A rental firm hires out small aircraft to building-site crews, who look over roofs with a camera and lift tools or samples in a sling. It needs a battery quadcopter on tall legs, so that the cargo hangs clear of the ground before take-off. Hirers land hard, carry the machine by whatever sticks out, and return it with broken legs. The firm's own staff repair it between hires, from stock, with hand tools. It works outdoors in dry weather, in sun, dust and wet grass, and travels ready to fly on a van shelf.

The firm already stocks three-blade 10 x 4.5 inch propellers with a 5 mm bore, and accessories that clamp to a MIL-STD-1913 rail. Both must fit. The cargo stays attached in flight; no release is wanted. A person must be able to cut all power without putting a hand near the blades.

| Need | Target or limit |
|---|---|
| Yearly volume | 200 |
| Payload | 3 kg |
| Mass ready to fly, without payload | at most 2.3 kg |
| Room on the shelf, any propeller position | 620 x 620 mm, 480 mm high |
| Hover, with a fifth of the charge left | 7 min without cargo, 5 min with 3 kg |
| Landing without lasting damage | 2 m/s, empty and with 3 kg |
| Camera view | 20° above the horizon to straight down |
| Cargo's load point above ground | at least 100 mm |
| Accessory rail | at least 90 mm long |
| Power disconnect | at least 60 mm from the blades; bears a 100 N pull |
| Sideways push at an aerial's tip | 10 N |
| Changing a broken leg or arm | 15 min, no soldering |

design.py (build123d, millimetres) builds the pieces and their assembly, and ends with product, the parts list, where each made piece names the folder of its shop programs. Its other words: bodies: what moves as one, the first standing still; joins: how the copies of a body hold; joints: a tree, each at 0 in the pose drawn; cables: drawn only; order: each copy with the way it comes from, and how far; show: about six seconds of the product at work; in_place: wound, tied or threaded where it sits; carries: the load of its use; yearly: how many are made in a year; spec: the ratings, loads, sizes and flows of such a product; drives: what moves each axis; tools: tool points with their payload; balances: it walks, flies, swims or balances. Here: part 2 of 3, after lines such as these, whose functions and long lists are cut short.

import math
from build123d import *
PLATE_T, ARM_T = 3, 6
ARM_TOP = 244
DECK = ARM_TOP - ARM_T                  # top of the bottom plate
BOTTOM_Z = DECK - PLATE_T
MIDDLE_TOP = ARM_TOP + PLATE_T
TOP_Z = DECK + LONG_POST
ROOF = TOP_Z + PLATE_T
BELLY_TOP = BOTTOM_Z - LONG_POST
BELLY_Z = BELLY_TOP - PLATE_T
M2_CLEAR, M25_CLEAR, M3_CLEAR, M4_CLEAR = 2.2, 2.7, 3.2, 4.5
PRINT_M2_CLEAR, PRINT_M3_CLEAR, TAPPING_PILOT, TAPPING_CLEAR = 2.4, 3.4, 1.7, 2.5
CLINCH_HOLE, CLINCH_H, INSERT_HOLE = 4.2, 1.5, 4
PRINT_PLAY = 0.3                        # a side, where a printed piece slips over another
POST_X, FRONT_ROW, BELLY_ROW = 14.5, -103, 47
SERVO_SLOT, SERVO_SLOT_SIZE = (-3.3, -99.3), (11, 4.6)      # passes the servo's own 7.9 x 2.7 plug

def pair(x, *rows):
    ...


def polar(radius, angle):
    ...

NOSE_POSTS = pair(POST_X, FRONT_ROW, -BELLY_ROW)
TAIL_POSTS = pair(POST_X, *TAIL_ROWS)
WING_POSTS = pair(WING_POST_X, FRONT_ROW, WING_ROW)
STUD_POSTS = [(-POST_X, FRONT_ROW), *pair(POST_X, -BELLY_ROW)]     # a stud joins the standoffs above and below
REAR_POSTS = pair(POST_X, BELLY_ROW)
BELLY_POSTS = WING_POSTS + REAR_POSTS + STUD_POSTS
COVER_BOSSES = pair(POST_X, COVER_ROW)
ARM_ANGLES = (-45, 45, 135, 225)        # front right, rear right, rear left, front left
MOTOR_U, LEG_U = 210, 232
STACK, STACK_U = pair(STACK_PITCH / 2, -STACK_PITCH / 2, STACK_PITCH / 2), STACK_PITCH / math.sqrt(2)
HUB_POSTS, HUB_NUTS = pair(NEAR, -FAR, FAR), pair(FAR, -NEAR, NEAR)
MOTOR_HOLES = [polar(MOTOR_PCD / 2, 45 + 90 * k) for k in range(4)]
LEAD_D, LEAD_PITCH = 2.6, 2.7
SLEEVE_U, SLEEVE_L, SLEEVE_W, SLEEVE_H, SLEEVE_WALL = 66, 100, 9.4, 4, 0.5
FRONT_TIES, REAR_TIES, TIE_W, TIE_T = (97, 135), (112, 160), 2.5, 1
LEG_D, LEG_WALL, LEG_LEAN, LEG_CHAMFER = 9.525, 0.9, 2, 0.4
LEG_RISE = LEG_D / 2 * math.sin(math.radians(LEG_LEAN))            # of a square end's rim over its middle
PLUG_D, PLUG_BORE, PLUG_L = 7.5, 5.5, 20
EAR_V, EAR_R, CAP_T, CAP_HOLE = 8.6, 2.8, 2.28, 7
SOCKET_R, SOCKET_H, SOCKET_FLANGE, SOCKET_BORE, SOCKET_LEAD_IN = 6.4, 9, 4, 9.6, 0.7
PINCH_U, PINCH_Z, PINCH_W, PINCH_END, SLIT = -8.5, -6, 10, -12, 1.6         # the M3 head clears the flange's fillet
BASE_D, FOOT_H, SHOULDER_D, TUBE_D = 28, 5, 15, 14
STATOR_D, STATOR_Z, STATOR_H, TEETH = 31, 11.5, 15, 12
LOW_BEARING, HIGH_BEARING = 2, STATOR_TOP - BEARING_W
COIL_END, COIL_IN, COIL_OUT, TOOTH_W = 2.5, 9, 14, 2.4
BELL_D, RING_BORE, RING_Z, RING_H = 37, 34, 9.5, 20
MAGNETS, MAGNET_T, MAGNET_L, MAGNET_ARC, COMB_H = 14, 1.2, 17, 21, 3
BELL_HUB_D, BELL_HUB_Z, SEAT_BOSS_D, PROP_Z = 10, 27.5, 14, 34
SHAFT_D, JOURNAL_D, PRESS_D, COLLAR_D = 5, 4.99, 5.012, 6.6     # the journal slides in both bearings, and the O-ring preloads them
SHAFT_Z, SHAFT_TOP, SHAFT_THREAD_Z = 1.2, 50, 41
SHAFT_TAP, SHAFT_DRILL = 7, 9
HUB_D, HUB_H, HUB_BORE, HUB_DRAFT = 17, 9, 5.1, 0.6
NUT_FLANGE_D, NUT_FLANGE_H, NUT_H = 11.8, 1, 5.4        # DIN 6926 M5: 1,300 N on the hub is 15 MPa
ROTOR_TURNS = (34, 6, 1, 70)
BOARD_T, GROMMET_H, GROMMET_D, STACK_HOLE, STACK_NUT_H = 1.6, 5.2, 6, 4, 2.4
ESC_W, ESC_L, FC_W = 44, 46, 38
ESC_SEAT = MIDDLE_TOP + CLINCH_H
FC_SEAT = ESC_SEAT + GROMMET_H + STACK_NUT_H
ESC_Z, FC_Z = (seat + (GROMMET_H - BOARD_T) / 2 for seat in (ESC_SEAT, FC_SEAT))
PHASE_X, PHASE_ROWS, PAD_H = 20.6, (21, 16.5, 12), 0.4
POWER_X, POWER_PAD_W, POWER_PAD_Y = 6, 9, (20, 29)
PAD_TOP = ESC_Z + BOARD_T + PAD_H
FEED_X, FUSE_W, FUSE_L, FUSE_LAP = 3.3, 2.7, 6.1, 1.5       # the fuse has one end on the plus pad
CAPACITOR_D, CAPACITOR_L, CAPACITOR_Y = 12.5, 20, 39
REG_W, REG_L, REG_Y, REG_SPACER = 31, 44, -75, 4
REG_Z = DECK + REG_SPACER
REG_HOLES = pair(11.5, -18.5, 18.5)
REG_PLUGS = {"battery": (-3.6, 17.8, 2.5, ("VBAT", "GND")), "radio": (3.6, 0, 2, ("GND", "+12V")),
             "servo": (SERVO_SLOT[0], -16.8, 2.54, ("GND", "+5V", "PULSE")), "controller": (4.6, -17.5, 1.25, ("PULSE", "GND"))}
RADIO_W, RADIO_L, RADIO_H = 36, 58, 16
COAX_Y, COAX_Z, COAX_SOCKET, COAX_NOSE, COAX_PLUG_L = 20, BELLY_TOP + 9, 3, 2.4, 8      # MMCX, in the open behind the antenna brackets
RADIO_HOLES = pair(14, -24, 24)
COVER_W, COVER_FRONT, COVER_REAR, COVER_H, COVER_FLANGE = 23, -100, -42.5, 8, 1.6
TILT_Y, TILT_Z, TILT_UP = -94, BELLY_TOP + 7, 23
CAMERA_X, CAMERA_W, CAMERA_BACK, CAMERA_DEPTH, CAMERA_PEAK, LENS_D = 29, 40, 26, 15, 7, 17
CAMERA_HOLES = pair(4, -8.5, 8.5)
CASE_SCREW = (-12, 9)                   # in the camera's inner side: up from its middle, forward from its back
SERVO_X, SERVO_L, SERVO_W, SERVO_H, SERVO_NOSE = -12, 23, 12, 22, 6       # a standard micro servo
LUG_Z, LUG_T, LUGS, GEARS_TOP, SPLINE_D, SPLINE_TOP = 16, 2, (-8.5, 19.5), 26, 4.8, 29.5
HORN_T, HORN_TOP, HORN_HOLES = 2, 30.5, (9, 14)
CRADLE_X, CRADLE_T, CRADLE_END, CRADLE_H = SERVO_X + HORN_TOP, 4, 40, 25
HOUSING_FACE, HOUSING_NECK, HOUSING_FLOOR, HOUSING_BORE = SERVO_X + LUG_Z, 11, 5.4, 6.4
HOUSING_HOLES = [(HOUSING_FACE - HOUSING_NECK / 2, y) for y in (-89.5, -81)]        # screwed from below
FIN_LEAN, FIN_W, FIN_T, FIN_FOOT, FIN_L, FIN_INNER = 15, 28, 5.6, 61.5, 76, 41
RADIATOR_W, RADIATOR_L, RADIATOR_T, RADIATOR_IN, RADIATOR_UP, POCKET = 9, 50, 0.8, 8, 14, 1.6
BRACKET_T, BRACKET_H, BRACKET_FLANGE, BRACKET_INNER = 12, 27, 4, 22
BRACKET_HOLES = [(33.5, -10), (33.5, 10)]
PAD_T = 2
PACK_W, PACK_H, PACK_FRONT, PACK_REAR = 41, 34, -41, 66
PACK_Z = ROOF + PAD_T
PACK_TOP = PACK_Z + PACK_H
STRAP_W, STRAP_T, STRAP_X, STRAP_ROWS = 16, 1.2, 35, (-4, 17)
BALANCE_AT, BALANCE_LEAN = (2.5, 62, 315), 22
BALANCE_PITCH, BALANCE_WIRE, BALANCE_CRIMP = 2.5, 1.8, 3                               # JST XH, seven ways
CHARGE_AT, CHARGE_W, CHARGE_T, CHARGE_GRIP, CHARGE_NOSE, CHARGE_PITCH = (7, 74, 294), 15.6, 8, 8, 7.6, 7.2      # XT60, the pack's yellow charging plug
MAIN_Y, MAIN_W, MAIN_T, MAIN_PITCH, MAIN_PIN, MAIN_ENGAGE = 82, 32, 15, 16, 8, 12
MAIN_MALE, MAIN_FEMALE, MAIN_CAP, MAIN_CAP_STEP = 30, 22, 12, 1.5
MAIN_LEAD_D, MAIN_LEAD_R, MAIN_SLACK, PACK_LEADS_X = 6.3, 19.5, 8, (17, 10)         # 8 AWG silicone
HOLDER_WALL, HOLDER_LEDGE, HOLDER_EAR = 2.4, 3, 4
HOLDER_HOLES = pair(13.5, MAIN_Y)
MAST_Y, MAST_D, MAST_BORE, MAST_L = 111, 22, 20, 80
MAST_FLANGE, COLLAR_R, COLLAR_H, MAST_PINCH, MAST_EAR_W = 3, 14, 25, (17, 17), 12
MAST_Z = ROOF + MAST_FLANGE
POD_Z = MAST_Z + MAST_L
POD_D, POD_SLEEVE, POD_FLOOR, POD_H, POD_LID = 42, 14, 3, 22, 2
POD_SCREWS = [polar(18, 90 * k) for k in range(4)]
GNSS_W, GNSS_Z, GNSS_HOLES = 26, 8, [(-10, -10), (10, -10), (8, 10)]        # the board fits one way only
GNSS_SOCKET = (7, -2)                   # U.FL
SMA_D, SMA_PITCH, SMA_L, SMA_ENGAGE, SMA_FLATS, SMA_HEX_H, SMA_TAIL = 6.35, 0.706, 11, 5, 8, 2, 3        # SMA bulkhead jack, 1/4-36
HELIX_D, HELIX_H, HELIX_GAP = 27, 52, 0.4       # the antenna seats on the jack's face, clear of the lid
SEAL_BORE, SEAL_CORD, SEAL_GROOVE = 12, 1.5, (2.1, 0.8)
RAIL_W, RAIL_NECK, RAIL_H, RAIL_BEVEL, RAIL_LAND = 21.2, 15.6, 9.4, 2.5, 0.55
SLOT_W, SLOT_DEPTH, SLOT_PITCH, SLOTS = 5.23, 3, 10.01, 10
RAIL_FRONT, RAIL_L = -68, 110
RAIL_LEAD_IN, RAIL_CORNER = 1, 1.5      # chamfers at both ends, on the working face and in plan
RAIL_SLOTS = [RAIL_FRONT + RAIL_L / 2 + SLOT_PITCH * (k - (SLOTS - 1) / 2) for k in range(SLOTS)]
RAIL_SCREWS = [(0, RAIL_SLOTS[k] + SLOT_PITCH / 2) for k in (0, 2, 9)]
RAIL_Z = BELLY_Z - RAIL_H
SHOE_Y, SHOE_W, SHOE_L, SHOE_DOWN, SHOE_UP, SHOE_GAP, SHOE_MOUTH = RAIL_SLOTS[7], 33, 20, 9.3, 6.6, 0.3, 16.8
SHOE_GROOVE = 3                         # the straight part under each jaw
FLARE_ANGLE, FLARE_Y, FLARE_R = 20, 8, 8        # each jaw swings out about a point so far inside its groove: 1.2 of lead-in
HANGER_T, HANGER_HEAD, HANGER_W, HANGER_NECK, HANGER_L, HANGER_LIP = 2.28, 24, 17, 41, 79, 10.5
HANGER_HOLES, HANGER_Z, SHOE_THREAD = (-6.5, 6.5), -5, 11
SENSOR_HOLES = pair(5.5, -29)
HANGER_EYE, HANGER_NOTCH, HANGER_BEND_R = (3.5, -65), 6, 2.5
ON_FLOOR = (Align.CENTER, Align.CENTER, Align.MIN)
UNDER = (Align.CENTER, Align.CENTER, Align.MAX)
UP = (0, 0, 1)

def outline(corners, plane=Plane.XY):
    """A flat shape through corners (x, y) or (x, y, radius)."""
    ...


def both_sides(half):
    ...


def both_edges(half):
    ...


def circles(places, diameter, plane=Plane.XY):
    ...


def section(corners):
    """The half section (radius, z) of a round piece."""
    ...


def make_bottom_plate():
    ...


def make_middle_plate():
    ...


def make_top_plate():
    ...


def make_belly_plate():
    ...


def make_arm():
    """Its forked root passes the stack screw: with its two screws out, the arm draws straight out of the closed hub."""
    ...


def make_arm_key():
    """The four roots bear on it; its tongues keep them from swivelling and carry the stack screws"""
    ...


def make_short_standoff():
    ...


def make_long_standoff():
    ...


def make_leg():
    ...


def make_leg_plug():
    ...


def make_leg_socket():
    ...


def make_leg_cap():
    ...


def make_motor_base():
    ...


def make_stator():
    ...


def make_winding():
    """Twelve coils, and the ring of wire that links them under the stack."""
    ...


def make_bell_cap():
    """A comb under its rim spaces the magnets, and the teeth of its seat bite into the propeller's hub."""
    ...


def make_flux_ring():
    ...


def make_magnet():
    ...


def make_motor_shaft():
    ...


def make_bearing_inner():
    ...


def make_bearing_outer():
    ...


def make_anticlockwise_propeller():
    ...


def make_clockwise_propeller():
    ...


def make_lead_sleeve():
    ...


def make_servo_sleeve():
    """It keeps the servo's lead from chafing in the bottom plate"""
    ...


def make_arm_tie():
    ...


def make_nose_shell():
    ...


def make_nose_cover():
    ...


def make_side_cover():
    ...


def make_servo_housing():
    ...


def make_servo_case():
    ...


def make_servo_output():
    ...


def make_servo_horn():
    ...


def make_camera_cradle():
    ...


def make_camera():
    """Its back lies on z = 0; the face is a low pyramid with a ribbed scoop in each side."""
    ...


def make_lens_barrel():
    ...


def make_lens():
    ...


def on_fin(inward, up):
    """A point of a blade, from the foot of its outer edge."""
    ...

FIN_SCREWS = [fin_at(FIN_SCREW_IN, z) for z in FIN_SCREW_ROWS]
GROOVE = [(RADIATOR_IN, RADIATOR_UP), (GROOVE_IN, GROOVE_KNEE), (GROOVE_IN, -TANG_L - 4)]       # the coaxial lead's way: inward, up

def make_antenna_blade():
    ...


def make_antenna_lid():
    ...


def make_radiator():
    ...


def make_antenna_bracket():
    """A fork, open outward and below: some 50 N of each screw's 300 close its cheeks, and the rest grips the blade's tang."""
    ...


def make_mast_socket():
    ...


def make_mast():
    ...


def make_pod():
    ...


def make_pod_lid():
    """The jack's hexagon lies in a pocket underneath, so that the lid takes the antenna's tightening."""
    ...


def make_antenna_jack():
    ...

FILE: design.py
def make_gnss_board():
    with BuildPart() as board:
        with BuildSketch():
            RectangleRounded(GNSS_W, GNSS_W, 3)
            with Locations(*GNSS_HOLES):
                Circle(TAPPING_CLEAR / 2, mode=Mode.SUBTRACT)
        extrude(amount=BOARD_T)
        Box(12, 12, 3, align=UNDER)                     # shielded receiver, with the CAN socket
        with Locations((-8, 8, BOARD_T)):
            Box(4, 4, 1, align=ON_FLOOR)                # compass
        with Locations((*GNSS_SOCKET, BOARD_T)):
            Box(3, 3, 2.4, align=ON_FLOOR)              # antenna socket
    return board.part


SOCKET_FLOOR = SMA_L - POD_LID - HELIX_GAP              # above the antenna's base


def make_helical_antenna():
    r, (width, depth), seal = HELIX_D / 2, SEAL_GROOVE, (SEAL_BORE + SEAL_CORD) / 2
    recess = [(SMA_D / 2, SOCKET_FLOOR), (SMA_D / 2, SOCKET_FLOOR - SMA_ENGAGE), (4.9, SOCKET_FLOOR - SMA_ENGAGE), (4.9, 0)]
    groove = [(seal - width / 2, 0), (seal - width / 2, depth), (seal + width / 2, depth), (seal + width / 2, 0)]
    with BuildPart() as antenna:
        revolve(section([*recess, *groove, (r, 0, 1), (r, 9), (r - 0.8, 10), (r - 1.5, HELIX_H, 4), (0, HELIX_H), (0, SOCKET_FLOOR)]), Axis.Z)
    return antenna.part


# ======== Rail and hanger: z = 0 is the rail's working face, which looks down
RAIL_PROFILE = both_sides([(RAIL_W / 2 - RAIL_BEVEL, 0), (RAIL_W / 2, RAIL_BEVEL), (RAIL_W / 2, RAIL_BEVEL + RAIL_LAND),
                           (RAIL_NECK / 2, RAIL_BEVEL + RAIL_LAND + (RAIL_W - RAIL_NECK) / 2), (RAIL_NECK / 2, RAIL_H)])


def make_rail():
    with BuildPart() as rail:
        extrude(outline(RAIL_PROFILE, Plane.XZ.offset(-RAIL_FRONT)), RAIL_L, dir=(0, 1, 0))
        with Locations(*[(0, y) for y in RAIL_SLOTS]):
            Box(RAIL_W, SLOT_W, SLOT_DEPTH, align=ON_FLOOR, mode=Mode.SUBTRACT)
        extrude(circles(RAIL_SCREWS, 3), RAIL_H, mode=Mode.SUBTRACT)
        for end, inward in ((RAIL_FRONT, 1), (RAIL_FRONT + RAIL_L, -1)):
            extrude(outline([(end, 0), (end + inward * RAIL_LEAD_IN, 0), (end, RAIL_LEAD_IN)], Plane.YZ), RAIL_W / 2, both=True, mode=Mode.SUBTRACT)
            for x in (-RAIL_W / 2, RAIL_W / 2):
                extrude(outline([(x, end), (x - math.copysign(RAIL_CORNER, x), end), (x, end + inward * RAIL_CORNER)]), RAIL_H, dir=UP, mode=Mode.SUBTRACT)
    return rail.part


DOVETAIL = RAIL_W / 2 + RAIL_BEVEL + RAIL_LAND + 0.03       # x + z on the jaw's 45 degree face
GROOVE_X = DOVETAIL + SHOE_GAP - SHOE_GROOVE


def make_rail_shoe():
    mouth, front = SHOE_MOUTH / 2, Plane.XZ.offset(SHOE_L / 2)
    with BuildPart() as shoe:
        with Locations((0, 0, -SHOE_DOWN)):
            Box(SHOE_W, SHOE_L, SHOE_DOWN + SHOE_UP, align=ON_FLOOR)
        extrude(outline(both_sides([(GROOVE_X, -SHOE_GAP), (GROOVE_X, DOVETAIL - GROOVE_X), (mouth, DOVETAIL - mouth), (mouth, SHOE_UP)]), front), SHOE_L, dir=(0, 1, 0), mode=Mode.SUBTRACT)
        pivot = GROOVE_X - FLARE_R
        jaw = [(0, -SHOE_GAP), (FLARE_R, -SHOE_GAP), (FLARE_R, DOVETAIL - GROOVE_X), (DOVETAIL - SHOE_UP - pivot, SHOE_UP), (0, SHOE_UP)]
        for side in (-1, 1):
            for end in (-1, 1):
                out, along = polar(1, -FLARE_ANGLE), polar(1, 90 - FLARE_ANGLE)
                plane = Plane((side * pivot, end * FLARE_Y, 0), x_dir=(side * out[0], end * out[1], 0), z_dir=(end * out[1], -side * out[0], 0))
                extrude(outline(jaw, plane), SHOE_L / 2, dir=(side * along[0], end * along[1], 0), mode=Mode.SUBTRACT)
        Cylinder(2, SHOE_DOWN, align=UNDER, mode=Mode.SUBTRACT)
        extrude(circles([(x, HANGER_Z) for x in HANGER_HOLES], 3.3, front), -SHOE_L, mode=Mode.SUBTRACT)
        extrude(circles([(x, HANGER_Z) for x in HANGER_HOLES], 4, front), -SHOE_THREAD, mode=Mode.SUBTRACT)
    return shoe.part


def hanger_plan(left):
    """The hanger's flat, with its lower part running out to x = left; y = 0 passes through its two screws."""
    head, half, notch = HANGER_HEAD / 2, HANGER_W / 2, -HANGER_NECK - HANGER_NOTCH
    with BuildSketch() as plan:
        add(outline([(-head, 4.5, 2), (-head, -HANGER_NECK, 2), (0.5, -HANGER_NECK, 1), (0.5, notch, 4), (left, notch), (left, -HANGER_L),
                     (half, -HANGER_L, 1), (half, -HANGER_NECK, 1), (head, -HANGER_NECK, 2), (head, 4.5, 2)]))
        with Locations(*[(x, 0) for x in HANGER_HOLES]):
            Circle(M4_CLEAR / 2, mode=Mode.SUBTRACT)
        with Locations(*SENSOR_HOLES):
            Circle(M3_CLEAR / 2, mode=Mode.SUBTRACT)
        with Locations(HANGER_EYE):
            SlotOverall(7, 4.5, rotation=90, mode=Mode.SUBTRACT)
    return plan.sketch


def make_cargo_hanger():
    """A plain bent plate with an eye for a sling and two screws for a sensor."""
    half, notch, bend = HANGER_W / 2, -HANGER_NECK - HANGER_NOTCH, HANGER_BEND_R + HANGER_T
    with BuildPart() as hanger:
        extrude(Plane.XZ * hanger_plan(bend - half), HANGER_T, dir=(0, -1, 0))
        lip = [(bend - half, 0), (bend - half, -HANGER_T), (HANGER_T - half, -HANGER_T, HANGER_BEND_R - 0.001), (HANGER_T - half, -HANGER_LIP),
               (-half, -HANGER_LIP), (-half, 0, bend - 0.001)]
        extrude(outline(lip, Plane.XY.offset(notch)), HANGER_L + notch, dir=(0, 0, -1))
    return hanger.part


# ======== Electrics
def make_speed_controller():
    with BuildPart() as esc:
        with BuildSketch():
            RectangleRounded(ESC_W, ESC_L, 1)
            with Locations((0, sum(POWER_PAD_Y) / 2)):          # the tab for the supply
                Rectangle(2 * POWER_X + POWER_PAD_W + 1, POWER_PAD_Y[1] - POWER_PAD_Y[0])
            with Locations(*STACK):
                Circle(STACK_HOLE / 2, mode=Mode.SUBTRACT)
        extrude(amount=BOARD_T)
        with Locations((0, 0, BOARD_T / 2)):
            with Locations(*pair(14, -8.4, -2.8, 2.8, 8.4), *pair(7.5, -8.4, -2.8, 2.8, 8.4)):      # transistors on both faces
                Box(5.6, 5, BOARD_T + 2)
            with Locations(*pair(PHASE_X, *PHASE_ROWS, *[-y for y in PHASE_ROWS])):
                Box(2.6, 3.4, BOARD_T + 2 * PAD_H)
            with Locations(*pair(POWER_X, sum(POWER_PAD_Y) / 2)):
                Box(POWER_PAD_W, POWER_PAD_Y[1] - POWER_PAD_Y[0], BOARD_T + 2 * PAD_H)
        with Locations((0, 2.5 - ESC_L / 2, BOARD_T)):          # eight-way socket
            Box(10, 4.4, 2.9, align=ON_FLOOR)
    return esc.part


def make_feed_fuse():
    with BuildPart() as fuse:
        Box(FUSE_W, FUSE_L, FUSE_W, align=ON_FLOOR)
    return fuse.part


def make_flight_controller():
    with BuildPart() as fc:
        with BuildSketch():
            RectangleRounded(FC_W, FC_W, 3)
            with Locations(*STACK):
                Circle(STACK_HOLE / 2, mode=Mode.SUBTRACT)
        extrude(amount=BOARD_T)
        with Locations((0, 0, BOARD_T)):
            Box(10, 10, 1.4, align=ON_FLOOR)            # processor
            with Locations((-10, 4), (-10, -4)):        # gyroscope with accelerometer, barometer
                Box(3, 3, 1, align=ON_FLOOR)
            with Locations((3, FC_W / 2 - 3)):          # USB, reached through the open tail
                Box(9, 7, 3.2, align=ON_FLOOR)
            with Locations(*[(x, 2.4 - FC_W / 2) for x in (-8, 8)], (-8, FC_W / 2 - 2.4)):      # radio, regulator and CAN sockets
                Box(5.6, 4.4, 2.9, align=ON_FLOOR)
            with Locations((0, 2.4 - FC_W / 2)):        # eight-way socket
                Box(9.6, 4.4, 2.9, align=ON_FLOOR)
    return fc.part


def make_grommet():
    lip, r, waist = (GROMMET_H - BOARD_T) / 2, GROMMET_D / 2, STACK_HOLE / 2
    with BuildPart() as grommet:
        revolve(section([(1.55, 0), (r, 0, 0.5), (r, lip), (waist, lip), (waist, lip + BOARD_T), (r, lip + BOARD_T), (r, GROMMET_H, 0.5), (1.55, GROMMET_H)]), Axis.Z)
    return grommet.part


def make_regulator_board():
    with BuildPart() as board:
        with BuildSketch():
            RectangleRounded(REG_W, REG_L, 2)
            with Locations(*REG_HOLES):
                Circle(M25_CLEAR / 2, mode=Mode.SUBTRACT)
        extrude(amount=BOARD_T)
    return board.part


def make_capacitor():
    with BuildPart() as capacitor:
        Cylinder(CAPACITOR_D / 2, CAPACITOR_L, align=ON_FLOOR)
        fillet(capacitor.edges().filter_by(GeomType.CIRCLE), 0.8)
    return capacitor.part


def make_capacitor_tie():
    r, low = CAPACITOR_D / 2, -CAPACITOR_D / 2 - PLATE_T
    with BuildPart() as tie:
        extrude(outline(both_sides([(r + TIE_T, low - TIE_T, 1), (r + TIE_T, r + TIE_T, r + TIE_T - 0.1)]), Plane.XZ), TIE_W / 2, both=True)
        with Locations((0, 0, low)):
            Box(4.4, 4.4, 3.6, align=UNDER)
        extrude(outline(both_sides([(r, low), (r, r, r - 0.1)]), Plane.XZ), TIE_W, both=True, mode=Mode.SUBTRACT)
    return tie.part


def make_radio():
    with BuildPart() as radio:
        with BuildSketch():
            RectangleRounded(RADIO_W, RADIO_L, 3)
        extrude(amount=RADIO_H)
        with Locations(*[(4 * k, 0, RADIO_H) for k in range(-3, 4)]):       # cooling fins
            Box(2.4, RADIO_L, 3, align=UNDER, mode=Mode.SUBTRACT)
        with Locations(*[Pos(side * RADIO_W / 2, COAX_Y, COAX_Z - BELLY_TOP) * Rot(0, side * 90, 0) for side in (-1, 1)]):      # antenna sockets
            Cylinder(2, COAX_SOCKET, align=ON_FLOOR)
            Cylinder(COAX_NOSE / 2, COAX_SOCKET, align=ON_FLOOR, mode=Mode.SUBTRACT)
        with Locations(*[(x, -RADIO_L / 2, 9) for x in (-5.5, 3, 11)]):     # data, supply and camera sockets
            Box(6.5, 3, 4)
        extrude(circles(RADIO_HOLES, 3), 6.5, mode=Mode.SUBTRACT)
    return radio.part


def make_coax_plug():
    with BuildPart() as plug:
        Cylinder(COAX_NOSE / 2, COAX_SOCKET - 0.2, align=UNDER)
        Cylinder(1.8, COAX_PLUG_L / 2, align=ON_FLOOR)
        Cylinder(1.2, COAX_PLUG_L, align=ON_FLOOR)
    return plug.part


def make_battery_pad():
    with BuildPart() as pad:
        extrude(outline(both_sides([(18, PACK_FRONT + 1, 2), (18, -29, 2), (25, -29, 2), (30, 0, 20), (30, 29, 2), (18, 29, 2), (18, PACK_REAR - 2, 2)])), PAD_T, dir=UP)
    return pad.part


def make_battery():
    with BuildPart() as pack:
        with Locations((0, (PACK_FRONT + PACK_REAR) / 2)):
            Box(PACK_W, PACK_REAR - PACK_FRONT, PACK_H, align=ON_FLOOR)
        fillet(pack.edges(), 2.5)
        with BuildSketch(Plane.XZ.offset(-PACK_FRONT)):         # the sleeve's open end
            with Locations((0, PACK_H / 2)):
                RectangleRounded(PACK_W - 12, PACK_H - 12, 8)
        extrude(amount=-0.6, mode=Mode.SUBTRACT)
    return pack.part


def make_balance_lead():
    """Seven wires side by side, from the pack's top to the plug."""
    across, rise = polar(1, -BALANCE_LEAN), polar(1, 90 - BALANCE_LEAN)
    height = BALANCE_AT[2] - PACK_TOP
    with BuildPart() as lead:
        for k in range(-3, 4):
            foot, head = Vector(k * 1.6 - 2, 0, 0), Vector(k * BALANCE_PITCH * across[0], 0, height + k * BALANCE_PITCH * across[1])
            mouth = Plane(head, x_dir=(across[0], 0, across[1]), z_dir=(rise[0], 0, rise[1]))
            loft([circles([(0, 0)], BALANCE_WIRE, plane) for plane in (Plane(foot, x_dir=(1, 0, 0), z_dir=UP), mouth)])
            extrude(circles([(0, 0)], BALANCE_WIRE, mouth), BALANCE_CRIMP)
    return lead.part


def make_balance_plug():
    with BuildPart() as plug:
        Box(18.4, 4, 7.6, align=ON_FLOOR)
        Box(19.8, 5.6, 1, align=ON_FLOOR)
        with GridLocations(BALANCE_PITCH, 1, 7, 1):
            Cylinder(BALANCE_WIRE / 2, BALANCE_CRIMP, align=ON_FLOOR, mode=Mode.SUBTRACT)
            with Locations((0, 0, 7.6)):
                Box(1.1, 1.1, 4, align=UNDER, mode=Mode.SUBTRACT)
    return plug.part


def keyed(width, thick, grow=0):
    """The outline of a supply plug: two corners are cut, so that it mates one way only."""
    w, t, cut = width / 2 + grow, thick / 2 + grow, thick / 4 + grow / 2
    return outline(both_edges([(-w, -t, 0.6), (w - cut, -t), (w, cut - t)]))


def make_charge_lead():
    """A twin lead, from the plug down and into the pack's rear face."""
    with BuildPart() as lead:
        with BuildSketch():
            SlotCenterToCenter(CHARGE_PITCH, 3.2)
        revolve(axis=Axis((0, PACK_REAR - CHARGE_AT[1], 0), (-1, 0, 0)), revolution_arc=90)
    return lead.part


def make_charge_plug():
    with BuildPart() as plug:
        extrude(keyed(CHARGE_W, CHARGE_T), CHARGE_GRIP, dir=UP)
        extrude(keyed(CHARGE_W, CHARGE_T, -0.9), CHARGE_GRIP + CHARGE_NOSE, dir=UP)
        extrude(circles(pair(CHARGE_PITCH / 2, 0), 3.5, Plane.XY.offset(CHARGE_GRIP)), CHARGE_NOSE, mode=Mode.SUBTRACT)
    return plug.part


def make_aircraft_plug():
    """The half with the pins. z = 0 is the back of its cap."""
    with BuildPart() as plug:
        extrude(keyed(MAIN_W, MAIN_T, MAIN_CAP_STEP), MAIN_CAP, dir=UP)
        extrude(keyed(MAIN_W, MAIN_T), MAIN_MALE, dir=UP)
        extrude(Pos(0, 0, MAIN_MALE - MAIN_ENGAGE) * keyed(MAIN_W, MAIN_T, -1.2), MAIN_ENGAGE, dir=UP, mode=Mode.SUBTRACT)
        extrude(circles(pair(MAIN_PITCH / 2, 0), MAIN_PIN), MAIN_MALE - 1)
    return plug.part


def make_battery_plug():
    """The half with the sunk sockets. z = 0 is its shoulder."""
    with BuildPart() as plug:
        extrude(keyed(MAIN_W, MAIN_T), MAIN_FEMALE, dir=UP)
        extrude(Pos(0, 0, MAIN_FEMALE - MAIN_CAP) * keyed(MAIN_W, MAIN_T, MAIN_CAP_STEP), MAIN_CAP, dir=UP)
        extrude(keyed(MAIN_W, MAIN_T, -1.3), MAIN_ENGAGE - 0.2, dir=(0, 0, -1))
        extrude(circles(pair(MAIN_PITCH / 2, 0), MAIN_PIN), -MAIN_ENGAGE, mode=Mode.SUBTRACT)
    return plug.part


def make_plug_holder():
    """It traps the plug's cap between its ledge and the bottom plate, which take the pull and the push"""
    height, (ear, _) = MAIN_CAP + HOLDER_LEDGE, HOLDER_HOLES[1]
    with BuildPart() as holder:
        with BuildSketch():
            add(keyed(MAIN_W, MAIN_T, MAIN_CAP_STEP + PRINT_PLAY + HOLDER_WALL))
            SlotCenterToCenter(2 * ear, 2 * HOLDER_EAR, rotation=90)
        extrude(amount=height)
        extrude(keyed(MAIN_W, MAIN_T, MAIN_CAP_STEP + PRINT_PLAY), MAIN_CAP, dir=UP, mode=Mode.SUBTRACT)
        extrude(keyed(MAIN_W, MAIN_T, PRINT_PLAY), height, dir=UP, mode=Mode.SUBTRACT)
        extrude(circles([(0, -ear), (0, ear)], PRINT_M3_CLEAR), height, mode=Mode.SUBTRACT)
    return holder.part


def make_battery_strap():
    top, low, x, half = PACK_TOP - ROOF, -PLATE_T, STRAP_X - STRAP_T / 2, PACK_W / 2
    inside = both_sides([(x, low), (x, 3, 4), (half + 0.2, top, 2)])
    outside = both_sides([(x + STRAP_T, low - STRAP_T, 2), (x + STRAP_T, 3.4, 6), (half + 1.6, top + STRAP_T, 4)])
    with BuildPart() as strap:
        extrude(outline(outside, Plane.XZ), STRAP_W / 2, both=True)
        with Locations(Pos(half + 5.5, 0, top - 8) * Rot(0, -21, 0)):       # buckle
            Box(3, STRAP_W + 3, 9)
        extrude(outline(inside, Plane.XZ), STRAP_W, both=True, mode=Mode.SUBTRACT)
    return strap.part


# ======== Standard parts
def make_screw(d, length, head_d, head_h, key, style="cap"):
    r, tip = head_d / 2, 0.12 * d
    head = {"cap": [(r, 0), (r, 0.9 * head_h), (r - 0.1 * head_h, head_h)],
            "button": [(r, 0), (r, 0.15 * head_h), (0.8 * r, 0.62 * head_h), (0.45 * r, head_h)],
            "pan": [(r, 0), (r, 0.45 * head_h), (0.62 * r, head_h)]}[style]
    with BuildPart() as screw:
        revolve(section([(0, -length), (d / 2 - tip, -length), (d / 2, tip - length), (d / 2, 0), *head, (0, head_h)]), Axis.Z)
        with BuildSketch(Plane.XY.offset(head_h)):
            if style == "pan":
                Rectangle(key, 0.5)
                Rectangle(0.5, key)
            else:
                RegularPolygon(key / 2, 6, major_radius=False)
        extrude(amount=-0.55 * head_h, mode=Mode.SUBTRACT)
    return screw.part


def make_button_screw(length):
    return make_screw(3, length, 5.7, 1.65, 2, "button")


def make_stud(d, length):
    with BuildPart() as stud:
        Cylinder(d / 2, length, align=UNDER)
        chamfer(stud.edges().sort_by(Axis.Z)[0], 0.12 * d)
    return stud.part


def make_nut(d, flats, height, collar=0):
    corner = flats / math.sqrt(3)
    with BuildPart() as nut:
        with BuildSketch():
            RegularPolygon(flats / 2, 6, major_radius=False)
        extrude(amount=height)
        revolve(section([(d / 2, 0), (flats / 2 - 0.05, 0), (corner + 0.1, 0.07 * flats), (corner + 0.1, height - 0.07 * flats), (flats / 2 - 0.05, height), (d / 2, height)]), Axis.Z, mode=Mode.INTERSECT)
        if collar:
            revolve(section([(d / 2, height), (0.47 * flats, height), (0.47 * flats, height + collar, 0.7), (d / 2, height + collar)]), Axis.Z)
    return nut.part


def make_propeller_nut():
    with BuildPart() as nut:
        add(make_nut(5, 8, NUT_H, 1.5))
        revolve(section([(2.5, 0), (NUT_FLANGE_D / 2, 0), (NUT_FLANGE_D / 2, NUT_FLANGE_H), (3.9, NUT_FLANGE_H + 0.7), (2.5, NUT_FLANGE_H + 0.7)]), Axis.Z)
    return nut.part


def make_ring(bore, outside, height):
    with BuildPart() as ring:
        with BuildSketch():
            Circle(outside / 2)
            Circle(bore / 2, mode=Mode.SUBTRACT)
        extrude(amount=height)
    return ring.part


def make_press_nut():
    with BuildPart() as nut:
        revolve(section([(1.5, -0.9), (CLINCH_HOLE / 2, -0.9), (CLINCH_HOLE / 2, 0), (3.15, 0), (3.15, CLINCH_H), (1.5, CLINCH_H)]), Axis.Z)
    return nut.part


def make_o_ring(bore, cord):
    with BuildPart() as ring:
        Torus((bore + cord) / 2, cord / 2)
    return ring.part


# ======== Places
FLIP = Rot(180, 0, 0)
ARMS = [Rot(0, 0, angle) for angle in ARM_ANGLES]
MOTORS = [arm * Pos(MOTOR_U, 0, ARM_TOP) for arm in ARMS]
ROTORS = [Pos(*polar(MOTOR_U, angle), ARM_TOP) * Rot(0, 0, turn) for angle, turn in zip(ARM_ANGLES, ROTOR_TURNS)]
TIPS = [arm * Pos(LEG_U, 0, ARM_TOP) for arm in ARMS]
LEGS = [tip * Rot(0, -LEG_LEAN, 0) * Pos(0, 0, -LEG_RISE) for tip in TIPS]
FINS = [Pos(0, 0, BOTTOM_Z) * Rot(0, 0, angle) for angle in (0, 180)]
TILT = Pos(0, TILT_Y, TILT_Z) * Rot(-TILT_UP, 0, 0)
ALONG_X = Location(Plane((SERVO_X, 0, 0), x_dir=(0, 1, 0), z_dir=(1, 0, 0)))
SERVO, OUTPUT = Pos(0, TILT_Y, TILT_Z) * ALONG_X, TILT * ALONG_X
CAMERA = TILT * Pos(CAMERA_X, -CAMERA_BACK, 0) * Rot(90, 0, 0)
POD = Pos(0, MAST_Y, POD_Z)
SHOE = Pos(0, SHOE_Y, RAIL_Z)
HANGER = SHOE * Pos(0, -SHOE_L / 2, HANGER_Z)
FIN_BOLTS = [fin * Pos(x, 0, z) * Rot(-90, 0, 0) for fin in FINS for x, z in FIN_SCREWS]
MAIN_PLUG = Pos(0, MAIN_Y, BOTTOM_Z) * Rot(0, 0, 90) * FLIP
CHARGE = Pos(*CHARGE_AT) * Rot(0, BALANCE_LEAN, 0)
FUSE_Y = POWER_PAD_Y[0] + FUSE_LAP - FUSE_L / 2
MAST_BOLT = Pos(0, MAST_Y + MAST_PINCH[0], ROOF + MAST_PINCH[1]) * Rot(0, 90, 0)

if __name__ == "__main__":
    arm, leg, leg_plug, leg_socket, leg_cap = make_arm(), make_leg(), make_leg_plug(), make_leg_socket(), make_leg_cap()
    short_standoff, long_standoff, side_cover = make_short_standoff(), make_long_standoff(), make_side_cover()
    base, stator, winding, bell_cap, flux_ring = make_motor_base(), make_stator(), make_winding(), make_bell_cap(), make_flux_ring()
    magnet, shaft, inner_ring, outer_ring = make_magnet(), make_motor_shaft(), make_bearing_inner(), make_bearing_outer()
    anticlockwise, clockwise = make_anticlockwise_propeller(), make_clockwise_propeller()
    sleeve, arm_tie, strap, grommet, o_ring = make_lead_sleeve(), make_arm_tie(), make_battery_strap(), make_grommet(), make_o_ring(SHAFT_D, 1)
    blade, blade_lid, radiator, bracket = make_antenna_blade(), make_antenna_lid(), make_radiator(), make_antenna_bracket()
    m3x6, m3x8, m3x10, m3x12, m3x16, m3x20, m3x30 = (make_button_screw(length) for length in (6, 8, 10, 12, 16, 20, 30))
    cap_m3x8, cap_m3x10, cap_m3x16 = (make_screw(3, length, 5.5, 3, 2.5) for length in (8, 10, 16))
    coax_plug = make_coax_plug()
    m2x5, m2x6, m2x8 = (make_screw(2, length, 4, 1.6, 2, "pan") for length in (5, 6, 8))
    m25x12, m25x16, tapping_screw = make_screw(2.5, 12, 4.5, 2.5, 2), make_screw(2.5, 16, 4.5, 2.5, 2), make_screw(2.2, 6.5, 4.2, 1.8, 2, "pan")
    m4x10, stud, lock_screw = make_screw(4, 10, 7.6, 2.2, 2.5, "button"), make_stud(3, 16), make_screw(4, 16, 7, 4, 3)
    nut_m25, nut_m3, nut_m4 = make_nut(2.5, 5, 2), make_nut(3, 5.5, STACK_NUT_H), make_nut(4, 7, 3.2)
    propeller_nut, press_nut = make_propeller_nut(), make_press_nut()
    washer, washer_m25, insert, spacer = make_ring(3.2, 7, 0.5), make_ring(2.7, 6, 0.5), make_ring(3, 4, -4), make_ring(2.7, 5, REG_SPACER)

    assembly = Compound(children=[
        Pos(0, 0, BOTTOM_Z) * make_bottom_plate(),  # Bottom plate-1
        Pos(0, 0, ARM_TOP) * make_middle_plate(),  # Middle plate-1
        Pos(0, 0, TOP_Z) * make_top_plate(),  # Top plate-1
        Pos(0, 0, BELLY_Z) * make_belly_plate(),  # Belly plate-1
        Pos(0, 0, DECK) * Rot(0, 0, 45) * make_arm_key(),  # Arm key-1
        *[place * Pos(0, 0, DECK) * arm for place in ARMS],  # Arm
        *[Pos(x, y, MIDDLE_TOP) * press_nut for x, y in HUB_NUTS + STACK],  # Press nut
        *[place * Pos(x, y, PLATE_T) * press_nut for place in FINS for x, y in BRACKET_HOLES],  # Press nut
        *[Pos(x, y, DECK) * press_nut for x, y in HOUSING_HOLES + HOLDER_HOLES],  # Press nut
        *[Pos(x, y, BOTTOM_Z) * FLIP * m3x16 for x, y in HUB_NUTS],  # Arm screw
        *[Pos(x, y, BOTTOM_Z) * FLIP * m3x20 for x, y in HUB_POSTS],  # Long arm screw
        *[Pos(x, y, BOTTOM_Z) * FLIP * m3x30 for x, y in STACK],  # Stack screw
        *[Pos(x, y, MIDDLE_TOP) * short_standoff for x, y in HUB_POSTS],  # Short standoff
        *[Pos(x, y, DECK) * long_standoff for x, y in NOSE_POSTS + TAIL_POSTS],  # Long standoff
        *[Pos(x, y, BELLY_TOP) * long_standoff for x, y in BELLY_POSTS],  # Long standoff
        *[Pos(x, y, DECK - PLATE_T / 2 - 8) * FLIP * stud for x, y in STUD_POSTS],  # Stud
        *[Pos(x, y, BOTTOM_Z) * FLIP * m3x8 for x, y in [(POST_X, FRONT_ROW)] + TAIL_POSTS],  # Deck screw
        *[Pos(x, y, DECK) * cap_m3x8 for x, y in WING_POSTS + REAR_POSTS],  # Post screw
        *[Pos(x, y, BELLY_Z) * FLIP * m3x8 for x, y in BELLY_POSTS],  # Belly screw
        *[Pos(x, y, ROOF) * m3x8 for x, y in HUB_POSTS],  # Roof screw

        *[place * leg for place in LEGS],  # Leg
        *[place * Pos(0, 0, -PLUG_L) * FLIP * leg_plug for place in LEGS],  # Leg plug
        *[place * Pos(0, 0, -ARM_T) * leg_socket for place in TIPS],  # Leg socket
        *[place * leg_cap for place in TIPS],  # Leg cap
        *[place * Pos(0, v, CAP_T) * m25x16 for place in TIPS for v in (-EAR_V, EAR_V)],  # Socket screw
        *[place * Pos(0, v, -ARM_T - SOCKET_FLANGE) * FLIP * nut_m25 for place in TIPS for v in (-EAR_V, EAR_V)],  # Socket nut
        *[place * Pos(PINCH_U, PINCH_W / 2, PINCH_Z - ARM_T) * Rot(-90, 0, 0) * cap_m3x10 for place in TIPS],  # Pinch screw

        *[place * base for place in MOTORS],  # Motor base
        *[place * Pos(0, 0, STATOR_Z) * stator for place in MOTORS],  # Stator
        *[place * Pos(0, 0, STATOR_Z) * winding for place in MOTORS],  # Winding
        *[place * Pos(0, 0, z) * outer_ring for place in MOTORS for z in (LOW_BEARING, HIGH_BEARING)],  # Bearing outer ring
        *[place * Pos(0, 0, z) * inner_ring for place in ROTORS for z in (LOW_BEARING, HIGH_BEARING)],  # Bearing inner ring
        *[place * shaft for place in ROTORS],  # Motor shaft
        *[place * bell_cap for place in ROTORS],  # Bell cap
        *[place * Pos(0, 0, RING_Z) * flux_ring for place in ROTORS],  # Flux ring
        *[place * Pos(0, 0, BELL_HUB_Z - MAGNET_L) * Rot(0, 0, k * 360 / MAGNETS) * magnet for place in ROTORS for k in range(MAGNETS)],  # Magnet
        *[place * Pos(0, 0, (SHAFT_Z + LOW_BEARING) / 2) * o_ring for place in ROTORS],  # Shaft O-ring
        *[place * Pos(0, 0, SHAFT_Z) * FLIP * washer for place in ROTORS],  # Shaft washer
        *[place * Pos(0, 0, SHAFT_Z - 0.5) * FLIP * m3x6 for place in ROTORS],  # Shaft screw
        *[place * Pos(x, y, -ARM_T) * FLIP * m3x10 for place in MOTORS for x, y in MOTOR_HOLES],  # Motor screw
        *[place * Pos(0, 0, PROP_Z) * anticlockwise for place in ROTORS[::2]],  # Anticlockwise propeller
        *[place * Pos(0, 0, PROP_Z) * clockwise for place in ROTORS[1::2]],  # Clockwise propeller
        *[place * Pos(0, 0, PROP_Z + HUB_H) * propeller_nut for place in ROTORS],  # Propeller nut
        *[place * Pos(SLEEVE_U, 0, ARM_TOP) * sleeve for place in ARMS],  # Lead sleeve
        *[place * Pos(u, 0, ARM_TOP) * Rot(0, 0, 180 * (k < 2)) * arm_tie for k, place in enumerate(ARMS) for u in (REAR_TIES if k in (1, 2) else FRONT_TIES)],  # Arm tie

        Pos(0, 0, ESC_Z) * make_speed_controller(),  # Speed controller-1
        Pos(-FEED_X, FUSE_Y, PAD_TOP) * make_feed_fuse(),  # Feed fuse-1
        Pos(0, 0, FC_Z) * make_flight_controller(),  # Flight controller-1

        *[Pos(x, y, z) * grommet for z in (ESC_SEAT, FC_SEAT) for x, y in STACK],  # Grommet
        *[Pos(x, y, z + GROMMET_H) * nut_m3 for z in (ESC_SEAT, FC_SEAT) for x, y in STACK],  # Stack nut
        Pos(0, CAPACITOR_Y, DECK + CAPACITOR_D / 2) * Rot(-90, 0, 0) * make_capacitor(),  # Capacitor-1
        Pos(0, CAPACITOR_Y + CAPACITOR_L / 2, DECK + CAPACITOR_D / 2) * make_capacitor_tie(),  # Capacitor tie-1
        Pos(0, REG_Y, REG_Z) * make_regulator_board(),  # Regulator board-1
        *[Pos(x, REG_Y + y, DECK) * spacer for x, y in REG_HOLES],  # Board spacer
        *[Pos(x, REG_Y + y, REG_Z + BOARD_T) * m25x12 for x, y in REG_HOLES],  # Board screw
        *[Pos(x, REG_Y + y, BOTTOM_Z) * FLIP * nut_m25 for x, y in REG_HOLES],  # Board nut
        Pos(0, 0, BELLY_TOP) * make_radio(),  # Air radio-1
        *[Pos(x, y, BELLY_Z) * FLIP * m3x8 for x, y in RADIO_HOLES],  # Radio screw
        *[Pos(side * (RADIO_W / 2 + COAX_SOCKET), COAX_Y, COAX_Z) * Rot(0, side * 90, 0) * coax_plug for side in (1, -1)],  # Coax plug

        Pos(0, 0, DECK) * make_nose_shell(),  # Nose shell-1
        *[Pos(x, y, TOP_Z) * insert for x, y in COVER_BOSSES],  # Shell insert
        Pos(0, 0, ROOF) * make_nose_cover(),  # Nose cover-1
        *[Pos(x, y, ROOF + COVER_FLANGE) * cap_m3x10 for x, y in NOSE_POSTS + COVER_BOSSES],  # Cover screw
        *[Pos(0, 0, MIDDLE_TOP) * Rot(0, 0, angle) * side_cover for angle in (0, 180)],  # Side cover

        Pos(0, 0, BOTTOM_Z) * make_servo_housing(),  # Servo housing-1
        *[Pos(x, y, BOTTOM_Z - HOUSING_FLOOR) * FLIP * m3x10 for x, y in HOUSING_HOLES],  # Housing screw
        SERVO * make_servo_case(),  # Servo case-1
        *[SERVO * Pos(x, 0, LUG_Z + LUG_T) * tapping_screw for x in LUGS],  # Lug screw
        Pos(*SERVO_SLOT, BOTTOM_Z - 1) * make_servo_sleeve(),  # Servo sleeve-1
        OUTPUT * make_servo_output(),  # Servo output-1
        OUTPUT * make_servo_horn(),  # Servo horn-1
        OUTPUT * Pos(0, 0, HORN_TOP) * m2x5,  # Horn screw-1
        *[OUTPUT * Pos(-x, 0, HORN_TOP + CRADLE_T) * m2x6 for x in HORN_HOLES],  # Cradle screw
        TILT * make_camera_cradle(),  # Camera cradle-1
        CAMERA * make_camera(),  # Camera-1
        CAMERA * Pos(0, 0, CAMERA_DEPTH + CAMERA_PEAK) * make_lens_barrel(),  # Lens barrel-1
        CAMERA * Pos(0, 0, CAMERA_DEPTH + CAMERA_PEAK) * make_lens(),  # Lens-1
        *[CAMERA * Pos(x, y, -CRADLE_T) * FLIP * m2x8 for x, y in CAMERA_HOLES],  # Camera screw
        CAMERA * Pos(-CAMERA_W / 2, *CASE_SCREW) * Rot(0, -90, 0) * make_screw(3, 5, 5.5, 3, 2.5),  # Case screw-1

        *[place * bracket for place in FINS],  # Antenna bracket
        *[place * Pos(x, y, -BRACKET_FLANGE) * FLIP * m3x10 for place in FINS for x, y in BRACKET_HOLES],  # Bracket screw
        *[place * blade for place in FINS],  # Antenna blade
        *[place * radiator for place in FINS],  # Radiator
        *[place * blade_lid for place in FINS],  # Antenna lid
        *[place * turn * Pos(0, 0, BRACKET_T / 2) * washer_m25 for place in FIN_BOLTS for turn in (Rot(), FLIP)],  # Blade washer
        *[place * Pos(0, 0, BRACKET_T / 2 + 0.5) * m25x16 for place in FIN_BOLTS],  # Blade screw
        *[place * FLIP * Pos(0, 0, BRACKET_T / 2 + 0.5) * nut_m25 for place in FIN_BOLTS],  # Blade nut

        Pos(0, 0, ROOF) * make_mast_socket(),  # Mast socket-1
        *[Pos(x, y, MAST_Z) * m3x12 for x, y in TAIL_POSTS],  # Tail screw
        MAST_BOLT * Pos(0, 0, MAST_EAR_W / 2) * cap_m3x16,  # Mast screw-1
        MAST_BOLT * Pos(0, 0, -MAST_EAR_W / 2) * FLIP * nut_m3,  # Mast nut-1
        Pos(0, MAST_Y, MAST_Z) * make_mast(),  # Mast-1
        POD * make_pod(),  # Pod-1
        POD * Pos(0, 0, GNSS_Z) * make_gnss_board(),  # Satellite receiver-1
        *[POD * Pos(x, y, GNSS_Z + BOARD_T) * tapping_screw for x, y in GNSS_HOLES],  # Pod screw
        POD * Pos(0, 0, POD_H) * make_pod_lid(),  # Pod lid-1
        *[POD * Pos(x, y, POD_H + POD_LID) * tapping_screw for x, y in POD_SCREWS],  # Pod screw
        POD * Pos(0, 0, POD_H) * make_antenna_jack(),  # Antenna jack-1
        POD * Pos(0, 0, POD_H + POD_LID) * make_nut(SMA_D, SMA_FLATS, SMA_HEX_H),  # Jack nut-1
        POD * Pos(0, 0, POD_H + POD_LID + (HELIX_GAP + SEAL_GROOVE[1]) / 2) * make_o_ring(SEAL_BORE, SEAL_CORD),  # Antenna O-ring-1
        POD * Pos(0, 0, POD_H + POD_LID + HELIX_GAP) * make_helical_antenna(),  # Helical antenna-1

        Pos(0, 0, RAIL_Z) * make_rail(),  # Rail-1
        *[Pos(x, y, BELLY_TOP) * m3x8 for x, y in RAIL_SCREWS],  # Rail screw
        SHOE * make_rail_shoe(),  # Rail shoe-1
        SHOE * Pos(0, 0, SLOT_DEPTH - 16) * FLIP * lock_screw,  # Lock screw-1
        SHOE * Pos(0, 0, -SHOE_DOWN) * FLIP * nut_m4,  # Jam nut-1
        HANGER * make_cargo_hanger(),  # Cargo hanger-1
        *[HANGER * Pos(x, -HANGER_T, 0) * Rot(90, 0, 0) * m4x10 for x in HANGER_HOLES],  # Hanger screw
        *[HANGER * Pos(x, -HANGER_T, z) * Rot(90, 0, 0) * m3x6 for x, z in SENSOR_HOLES],  # Sensor screw
        *[HANGER * Pos(x, 0, z) * Rot(-90, 0, 0) * nut_m3 for x, z in SENSOR_HOLES],  # Sensor nut

        Pos(0, 0, ROOF) * make_battery_pad(),  # Battery pad-1
        Pos(0, 0, PACK_Z) * make_battery(),  # Battery-1
        Pos(*BALANCE_AT[:2], PACK_TOP) * make_balance_lead(),  # Balance lead-1
        Pos(*BALANCE_AT) * Rot(0, BALANCE_LEAN, 0) * make_balance_plug(),  # Balance plug-1
        *[Pos(0, y, ROOF) * strap for y in STRAP_ROWS],  # Battery strap
        CHARGE * make_charge_lead(),  # Charge lead-1
        CHARGE * make_charge_plug(),  # Charge plug-1
        MAIN_PLUG * make_aircraft_plug(),  # Aircraft plug-1
        MAIN_PLUG * make_plug_holder(),  # Plug holder-1
        *[Pos(x, y, BOTTOM_Z - MAIN_CAP - HOLDER_LEDGE) * FLIP * m3x20 for x, y in HOLDER_HOLES],  # Holder screw
        MAIN_PLUG * Pos(0, 0, MAIN_MALE) * make_battery_plug(),  # Battery plug-1
    ])


def lead(d, finish, corners, radius):
    """A cable on the frame, along straight runs between corners that are rounded to radius."""
    points = [Vector(corner) for corner in corners]
    ways = [(b - a).normalized() for a, b in zip(points, points[1:])]
    through = [(points[0], ways[0])]
    for corner, before, after in zip(points[1:], ways, ways[1:]):
        half = math.radians(before.get_angle(after)) / 2
        reach, crown = radius * math.tan(half), radius * (1 / math.cos(half) - 1)
        bend = [(corner - before * reach, before), (corner + (after - before).normalized() * crown, (before + after).normalized()), (corner + after * reach, after)]
        through += [spot for spot in (bend if half > 0.4 else bend[::2]) if (spot[0] - through[-1][0]).length > 0.5]
    if (points[-1] - through[-1][0]).length < 0.5:
        through.pop()
    return {"d": d, "finish": finish, "through": [["frame", list(point), list(way)] for point, way in through + [(points[-1], ways[-1])]]}


def phase_lead(side, end, k):
    """From a pad of the speed controller, through the sleeve, up into the winding."""
    pad_u, pad_v, lane = (PHASE_X + PHASE_ROWS[k]) / math.sqrt(2), (PHASE_X - PHASE_ROWS[k]) / math.sqrt(2), (k - 1) * LEAD_PITCH
    on_pad, in_sleeve, on_arm = ESC_Z + BOARD_T + PAD_H + LEAD_D / 2, ARM_TOP + SLEEVE_H / 2, ARM_TOP + LEAD_D / 2 + 0.1
    way = [(pad_u, pad_v, on_pad), (34, pad_v, on_pad), (44, lane, MIDDLE_TOP + 2.2), (51, lane, MIDDLE_TOP + 2.2), (SLEEVE_U - 4, lane, in_sleeve),
           (SLEEVE_U + SLEEVE_L + 3, lane, in_sleeve), (MOTOR_U - 32, lane, in_sleeve + 2.5), (MOTOR_U - 21, lane, on_arm), (MOTOR_U - 11, lane, on_arm),
           (MOTOR_U - 11, lane, ARM_TOP + STATOR_Z - COIL_END + 0.6)]
    return lead(LEAD_D, "black rubber", [(side * (u + v) / math.sqrt(2), end * (u - v) / math.sqrt(2), z) for u, v, z in way], 8.1)


def socket_pins(name):
    """Where each net lies in a socket of the regulator board."""
    x, y, pitch, nets = REG_PLUGS[name]
    return {net: (x + pitch * (k - (len(nets) - 1) / 2), y) for k, net in enumerate(nets)}


def on_regulator(name, net, z):
    x, y = socket_pins(name)[net]
    return x, REG_Y + y, z


def servo_wire(k, net):
    """From the servo, in two loops through the open bay, up over its plug to the regulator board."""
    loops = [(SERVO_X, -83, 5), (-30, -83, 2.5), (-37, -93, 2.5), (-38, -97, 23.5), (-30, -100, 23.5), (-23, -108.5, 6.5), (-12, -108.5, 7.5), (-7, -108, 17)]
    (x, plug_y, _), y, bow = on_regulator("servo", net, 0), SERVO_SLOT[1], TOP_Z - 2.5
    rise = [(x, y, BOTTOM_Z - 7), (x, y, bow), (x, plug_y, bow), (x, plug_y, REG_TOP)]
    return lead(1.1, COLOURS[net], [(a + 0.4 * k, b - 1.3 * k, BELLY_TOP + c) for a, b, c in loops] + rise, 3.6)


def main_leads(side, net):
    """One pole: pack to plug, in a hanging loop that gives 16 mm for unplugging; plug to speed controller; and the capacitor's leg."""
    y, x, pad, level = MAIN_Y + side * MAIN_PITCH / 2, PACK_LEADS_X[side > 0], POWER_PAD_Y[1], PAD_TOP + MAIN_LEAD_D / 2
    end, loop, exit_z = BOTTOM_Z - MAIN_MALE - MAIN_FEMALE, MAIN_SLACK + MAIN_LEAD_R, PACK_Z + 7
    pack = [(0, y, end), (0, y, end - loop), (48, y, end - loop), (x, PACK_REAR + 22, exit_z), (x, PACK_REAR, exit_z)]
    aircraft = [(side * POWER_X, pad - 6, level), *[(POWER_X + 1.5, 62, level)] * (side > 0), (0, y, level), (0, y, BOTTOM_Z - 0.2)]
    leg = [(side * 2.5, CAPACITOR_Y, DECK + CAPACITOR_D / 2), (side * POWER_X, pad + 5, ESC_Z - 1), (side * POWER_X, pad - 2, ESC_Z - 1)]
    return [lead(MAIN_LEAD_D, COLOURS[net], pack, MAIN_LEAD_R), lead(MAIN_LEAD_D, COLOURS[net], aircraft, MAIN_LEAD_R), lead(1.2, COLOURS[net], leg, 5)]


def coax(side):
    """Down the blade's groove, out under the fork, and in a slack bow to its plug."""
    groove, low = side * (FIN_T / 2 - POCKET / 2), BOTTOM_Z - BRACKET_H - 3
    inside = [(side * x, groove, BOTTOM_Z + z) for x, z in (on_fin(*spot) for spot in GROOVE)]
    bow = [(36, groove, low - 2), (36, 13, low - 2), (45, COAX_Y, low), (42, COAX_Y, COAX_Z), (RADIO_W / 2 + COAX_SOCKET + COAX_PLUG_L, COAX_Y, COAX_Z)]
    return lead(1.2, "black rubber", inside + [(side * x, y, z) for x, y, z in bow], 3.8)


def antenna_pigtail():
    """From the jack to the receiver, in a loop that lets the lid be lifted."""
    (x, y), level = GNSS_SOCKET, GNSS_Z + BOARD_T + 2
    way = [(0, 0, POD_H - SMA_HEX_H - SMA_TAIL), (0, 0, level + 1), (-9, 0, level + 1), (-9, 8, level + 1), (x, 8, level + 2), (x, y + 1.5, level)]
    return lead(1.1, "grey rubber", [(a, MAST_Y + b, POD_Z + c) for a, b, c in way], 3.5)


def camera_cable():
    """It bows past the tilt axis, so that its length hardly changes."""
    cable = lead(2.4, "black rubber", [(CAMERA_X, -84, TILT_Z + 9), (CAMERA_X, -68, TILT_Z + 11), (8.6, -60, TILT_Z + 4), (8.6, -46, PORT_Z), (8.6, PORT_Y, PORT_Z)], 7.5)
    out = list(Vector(0, *polar(1, -TILT_UP)))
    cable["through"][:0] = [["camera", list((TILT * Pos(CAMERA_X, y, 0)).position), out] for y in (-CAMERA_BACK - 1.5, 5 - CAMERA_BACK)]
    return cable


def regulator_feed(side, net):
    """From the fuse or the minus pad, between the two controllers, to its pin."""
    x, level = side * FEED_X, FC_Z - 1.7
    start = (x, FUSE_Y - FUSE_L / 2, PAD_TOP + FUSE_W / 2) if net == "VBAT" else (x, POWER_PAD_Y[0] + FUSE_LAP, PAD_TOP + 0.65)
    return lead(1.3, COLOURS[net], [start, (x, 8, start[2]), (x, -10, level), (x, -31, level), (side - 1.3, -41, REG_BOW + 1), (side - 1.3, -48, REG_BOW + 1),
                                    on_regulator("battery", net, REG_BOW + 1), on_regulator("battery", net, REG_TOP)], 4)


def radio_feed(net):
    x, y, _ = on_regulator("radio", net, 0)
    return lead(1.3, COLOURS[net], [(x, y, REG_TOP), (x, y, REG_BOW), (x, -45, REG_BOW), (x, -45, PORT_Z), (x, PORT_Y, PORT_Z)], 5)


def first(piece, count, after=0):
    return [f"{piece}-{after + n + 1}" for n in range(count)]


def of_arm(piece, k, each=1):
    return first(piece, each, k * each)


def put(names, way=None, travel=30):
    return {"put": names, "from": list(way), "travel": travel} if way else {"put": names}


def motor_copies(k, parts):
    return [copy for piece, each in parts.items() for copy in of_arm(piece, k, each)]


def leg_steps(k):
    x, y = polar(math.tan(math.radians(LEG_LEAN)), ARM_ANGLES[k])
    return [{"group": f"leg {k + 1}", "steps": [put(of_arm("Leg", k)), put(of_arm("Leg plug", k), (-x, -y, 1))]}, put([f"@leg {k + 1}"], (x, y, -1)),
            put(of_arm("Pinch screw", k), (*polar(1, ARM_ANGLES[k] + 90), 0), 14)]


def antenna_steps(k):
    face, back, out = (0, 1 - 2 * k, 0), (0, 2 * k - 1, 0), (1 - 2 * k, 0, 0)
    washers = of_arm("Blade washer", k, 4)
    steps = [put(of_arm("Antenna blade", k)), put(of_arm("Radiator", k), face), put(of_arm("Antenna lid", k), face), put(of_arm("Antenna bracket", k), DOWN),
             put(washers[::2], face), put(of_arm("Blade screw", k, 2), face), put(washers[1::2], back), put(of_arm("Blade nut", k, 2), back)]
    return [{"group": f"antenna {k + 1}", "steps": steps}, put([f"@antenna {k + 1}"], out, 40)]


def made(folder, material, finish, **more):
    return {"folder": folder, "material": material, "finish": finish, **more}


def bought(name, finish, grams=None, **more):
    return {"bought": name, "finish": finish, **({"grams": grams} if grams else {}), **more}


def tapped(d, pitch, places, start, end, male=False):
    return [{"male": male, "d": d, "pitch": pitch, "from": [x, y, start], "to": [x, y, end]} for x, y in places]


DOWN, LEFT, RIGHT, FORE, AFT = (0, 0, -1), (-1, 0, 0), (1, 0, 0), (0, -1, 0), (0, 1, 0)
BEHIND_CAMERA = (0, *polar(1, -TILT_UP))
REG_TOP, FC_PLUG_Z, FC_EDGE = REG_Z + BOARD_T, FC_Z + BOARD_T + 1.5, FC_W / 2 - 0.2
REG_BOW = REG_TOP + 13
PORT_Y, PORT_Z = -RADIO_L / 2 - 1.5, BELLY_TOP + 9
ROTOR_NAMES = ("front right rotor", "rear right rotor", "rear left rotor", "front left rotor")
COLOURS = {"VBAT": "red rubber", "+12V": "red rubber", "+5V": "red rubber", "GND": "black rubber", "PULSE": "white rubber"}
LAMINATE, CARBON, PRINTED, ANODISED, STEEL = "phenolic laminate", "#2a2b2e plastic", "#36383b plastic", "black anodised", "stainless steel"
MOTOR_NAME = "brushless outrunner motor 3115, 900 rpm/V, 22.2 V 60 A, N42SH magnets, dynamically balanced, with toothed propeller seat"
MOTOR_FIXED = {"Motor base": 1, "Stator": 1, "Winding": 1, "Bearing outer ring": 2}
MOTOR_TURNING = {"Motor shaft": 1, "Bell cap": 1, "Flux ring": 1, "Magnet": MAGNETS, "Bearing inner ring": 2, "Shaft O-ring": 1, "Shaft washer": 1, "Shaft screw": 1}
PROPELLER_NAME = "three-blade propeller 10 x 4.5, glass-filled nylon, 5 mm bore, balanced"
SERVO_NAME = "micro servo 5 V, metal gears 250:1, 0.25 N m, 180 degrees"
CAMERA_NAME = "network camera 1080p, 12 V 2 W"
BATTERY_NAME = "lithium polymer battery 6S 22.2 V 2200 mAh 120C, with 8 AWG main leads, XT60 charging lead and balance lead"
PLUG_NAME = "QS8 anti-spark plug, 110 A lasting, 300 A peak"
JACK_NAME = "SMA bulkhead jack with nut and U.FL pigtail"
ESC_NAME = "four-channel brushless speed controller 6S 60 A, with current sensor and grommets"

product = {
    "name": "Tall-legged quadcopter",
    "yearly": 200,
    "pieces": {
        "Bottom plate": made("bottom_plate", "aluminium 6061-T6", ANODISED),
        "Middle plate": made("middle_plate", "aluminium 6061-T6", ANODISED),
        "Top plate": made("top_plate", LAMINATE, CARBON),
        "Belly plate": made("belly_plate", LAMINATE, CARBON),
        "Arm": made("arm", "aluminium 7075-T6", ANODISED),
        "Arm key": made("arm_key", "aluminium 6061-T6", ANODISED),
        "Leg cap": made("leg_cap", "aluminium 6061-T6", ANODISED),
        "Leg": made("leg", "aluminium 7075-T6", ANODISED),
        "Mast": made("mast", LAMINATE, CARBON),
        "Short standoff": made("short_standoff", "aluminium 6061-T6", ANODISED),
        "Long standoff": made("long_standoff", "aluminium 6061-T6", ANODISED),
        "Leg plug": made("leg_plug", "aluminium 6061-T6", "aluminium"),
        "Leg socket": made("leg_socket", "aluminium 6061-T6", ANODISED),
        "Nose shell": made("nose_shell", "ASA", "#4a4c4f plastic"),
        "Nose cover": made("nose_cover", "ASA", "#4a4c4f plastic"),
        "Side cover": made("side_cover", "ASA", PRINTED),
        "Servo housing": made("servo_housing", "ASA", "black plastic"),
        "Camera cradle": made("camera_cradle", "ASA", "black plastic"),
        "Antenna blade": made("antenna_blade", "ASA", "#363a40 plastic"),
        "Antenna lid": made("antenna_lid", "ASA", "#363a40 plastic"),
        "Antenna bracket": made("antenna_bracket", "ASA", "black plastic"),
        "Mast socket": made("mast_socket", "ASA", "black plastic"),
        "Plug holder": made("plug_holder", "ASA", "black plastic"),
        "Pod": made("pod", "ASA", PRINTED),
        "Pod lid": made("pod_lid", "ASA", PRINTED),
        "Rail": made("rail", "aluminium 6061-T6", ANODISED),
        "Rail shoe": made("rail_shoe", "aluminium 6061-T6", ANODISED),
        "Cargo hanger": made("cargo_hanger", "aluminium 5052-H32", ANODISED),
        "Battery pad": made("battery_pad", "rubber EPDM", "light grey rubber"),
        "Regulator board": made("regulator_board", "FR4", "green"),

        "Motor base": bought(MOTOR_NAME, ANODISED, 9, material="aluminium 7075-T6", threads=tapped(3, 0.5, MOTOR_HOLES, 0, FOOT_H)),
        "Stator": bought(MOTOR_NAME, "#30403a paint", 37, material="electrical steel M270-35A"),
        "Winding": bought(MOTOR_NAME, "copper", 19, material="copper"),
        "Bearing outer ring": bought(MOTOR_NAME, "steel", 1.3),
        "Bearing inner ring": bought(MOTOR_NAME, "steel", 0.7),
        "Motor shaft": bought(MOTOR_NAME, STEEL, 7, material="stainless steel 420",
                              threads=tapped(5, 0.8, [(0, 0)], SHAFT_TOP, SHAFT_THREAD_Z, male=True) + tapped(3, 0.5, [(0, 0)], SHAFT_Z, SHAFT_Z + SHAFT_TAP)),
        "Bell cap": bought(MOTOR_NAME, ANODISED, 5.5, material="aluminium 7075-T6"),
        "Flux ring": bought(MOTOR_NAME, "black paint", 26, material="mild steel S235"),
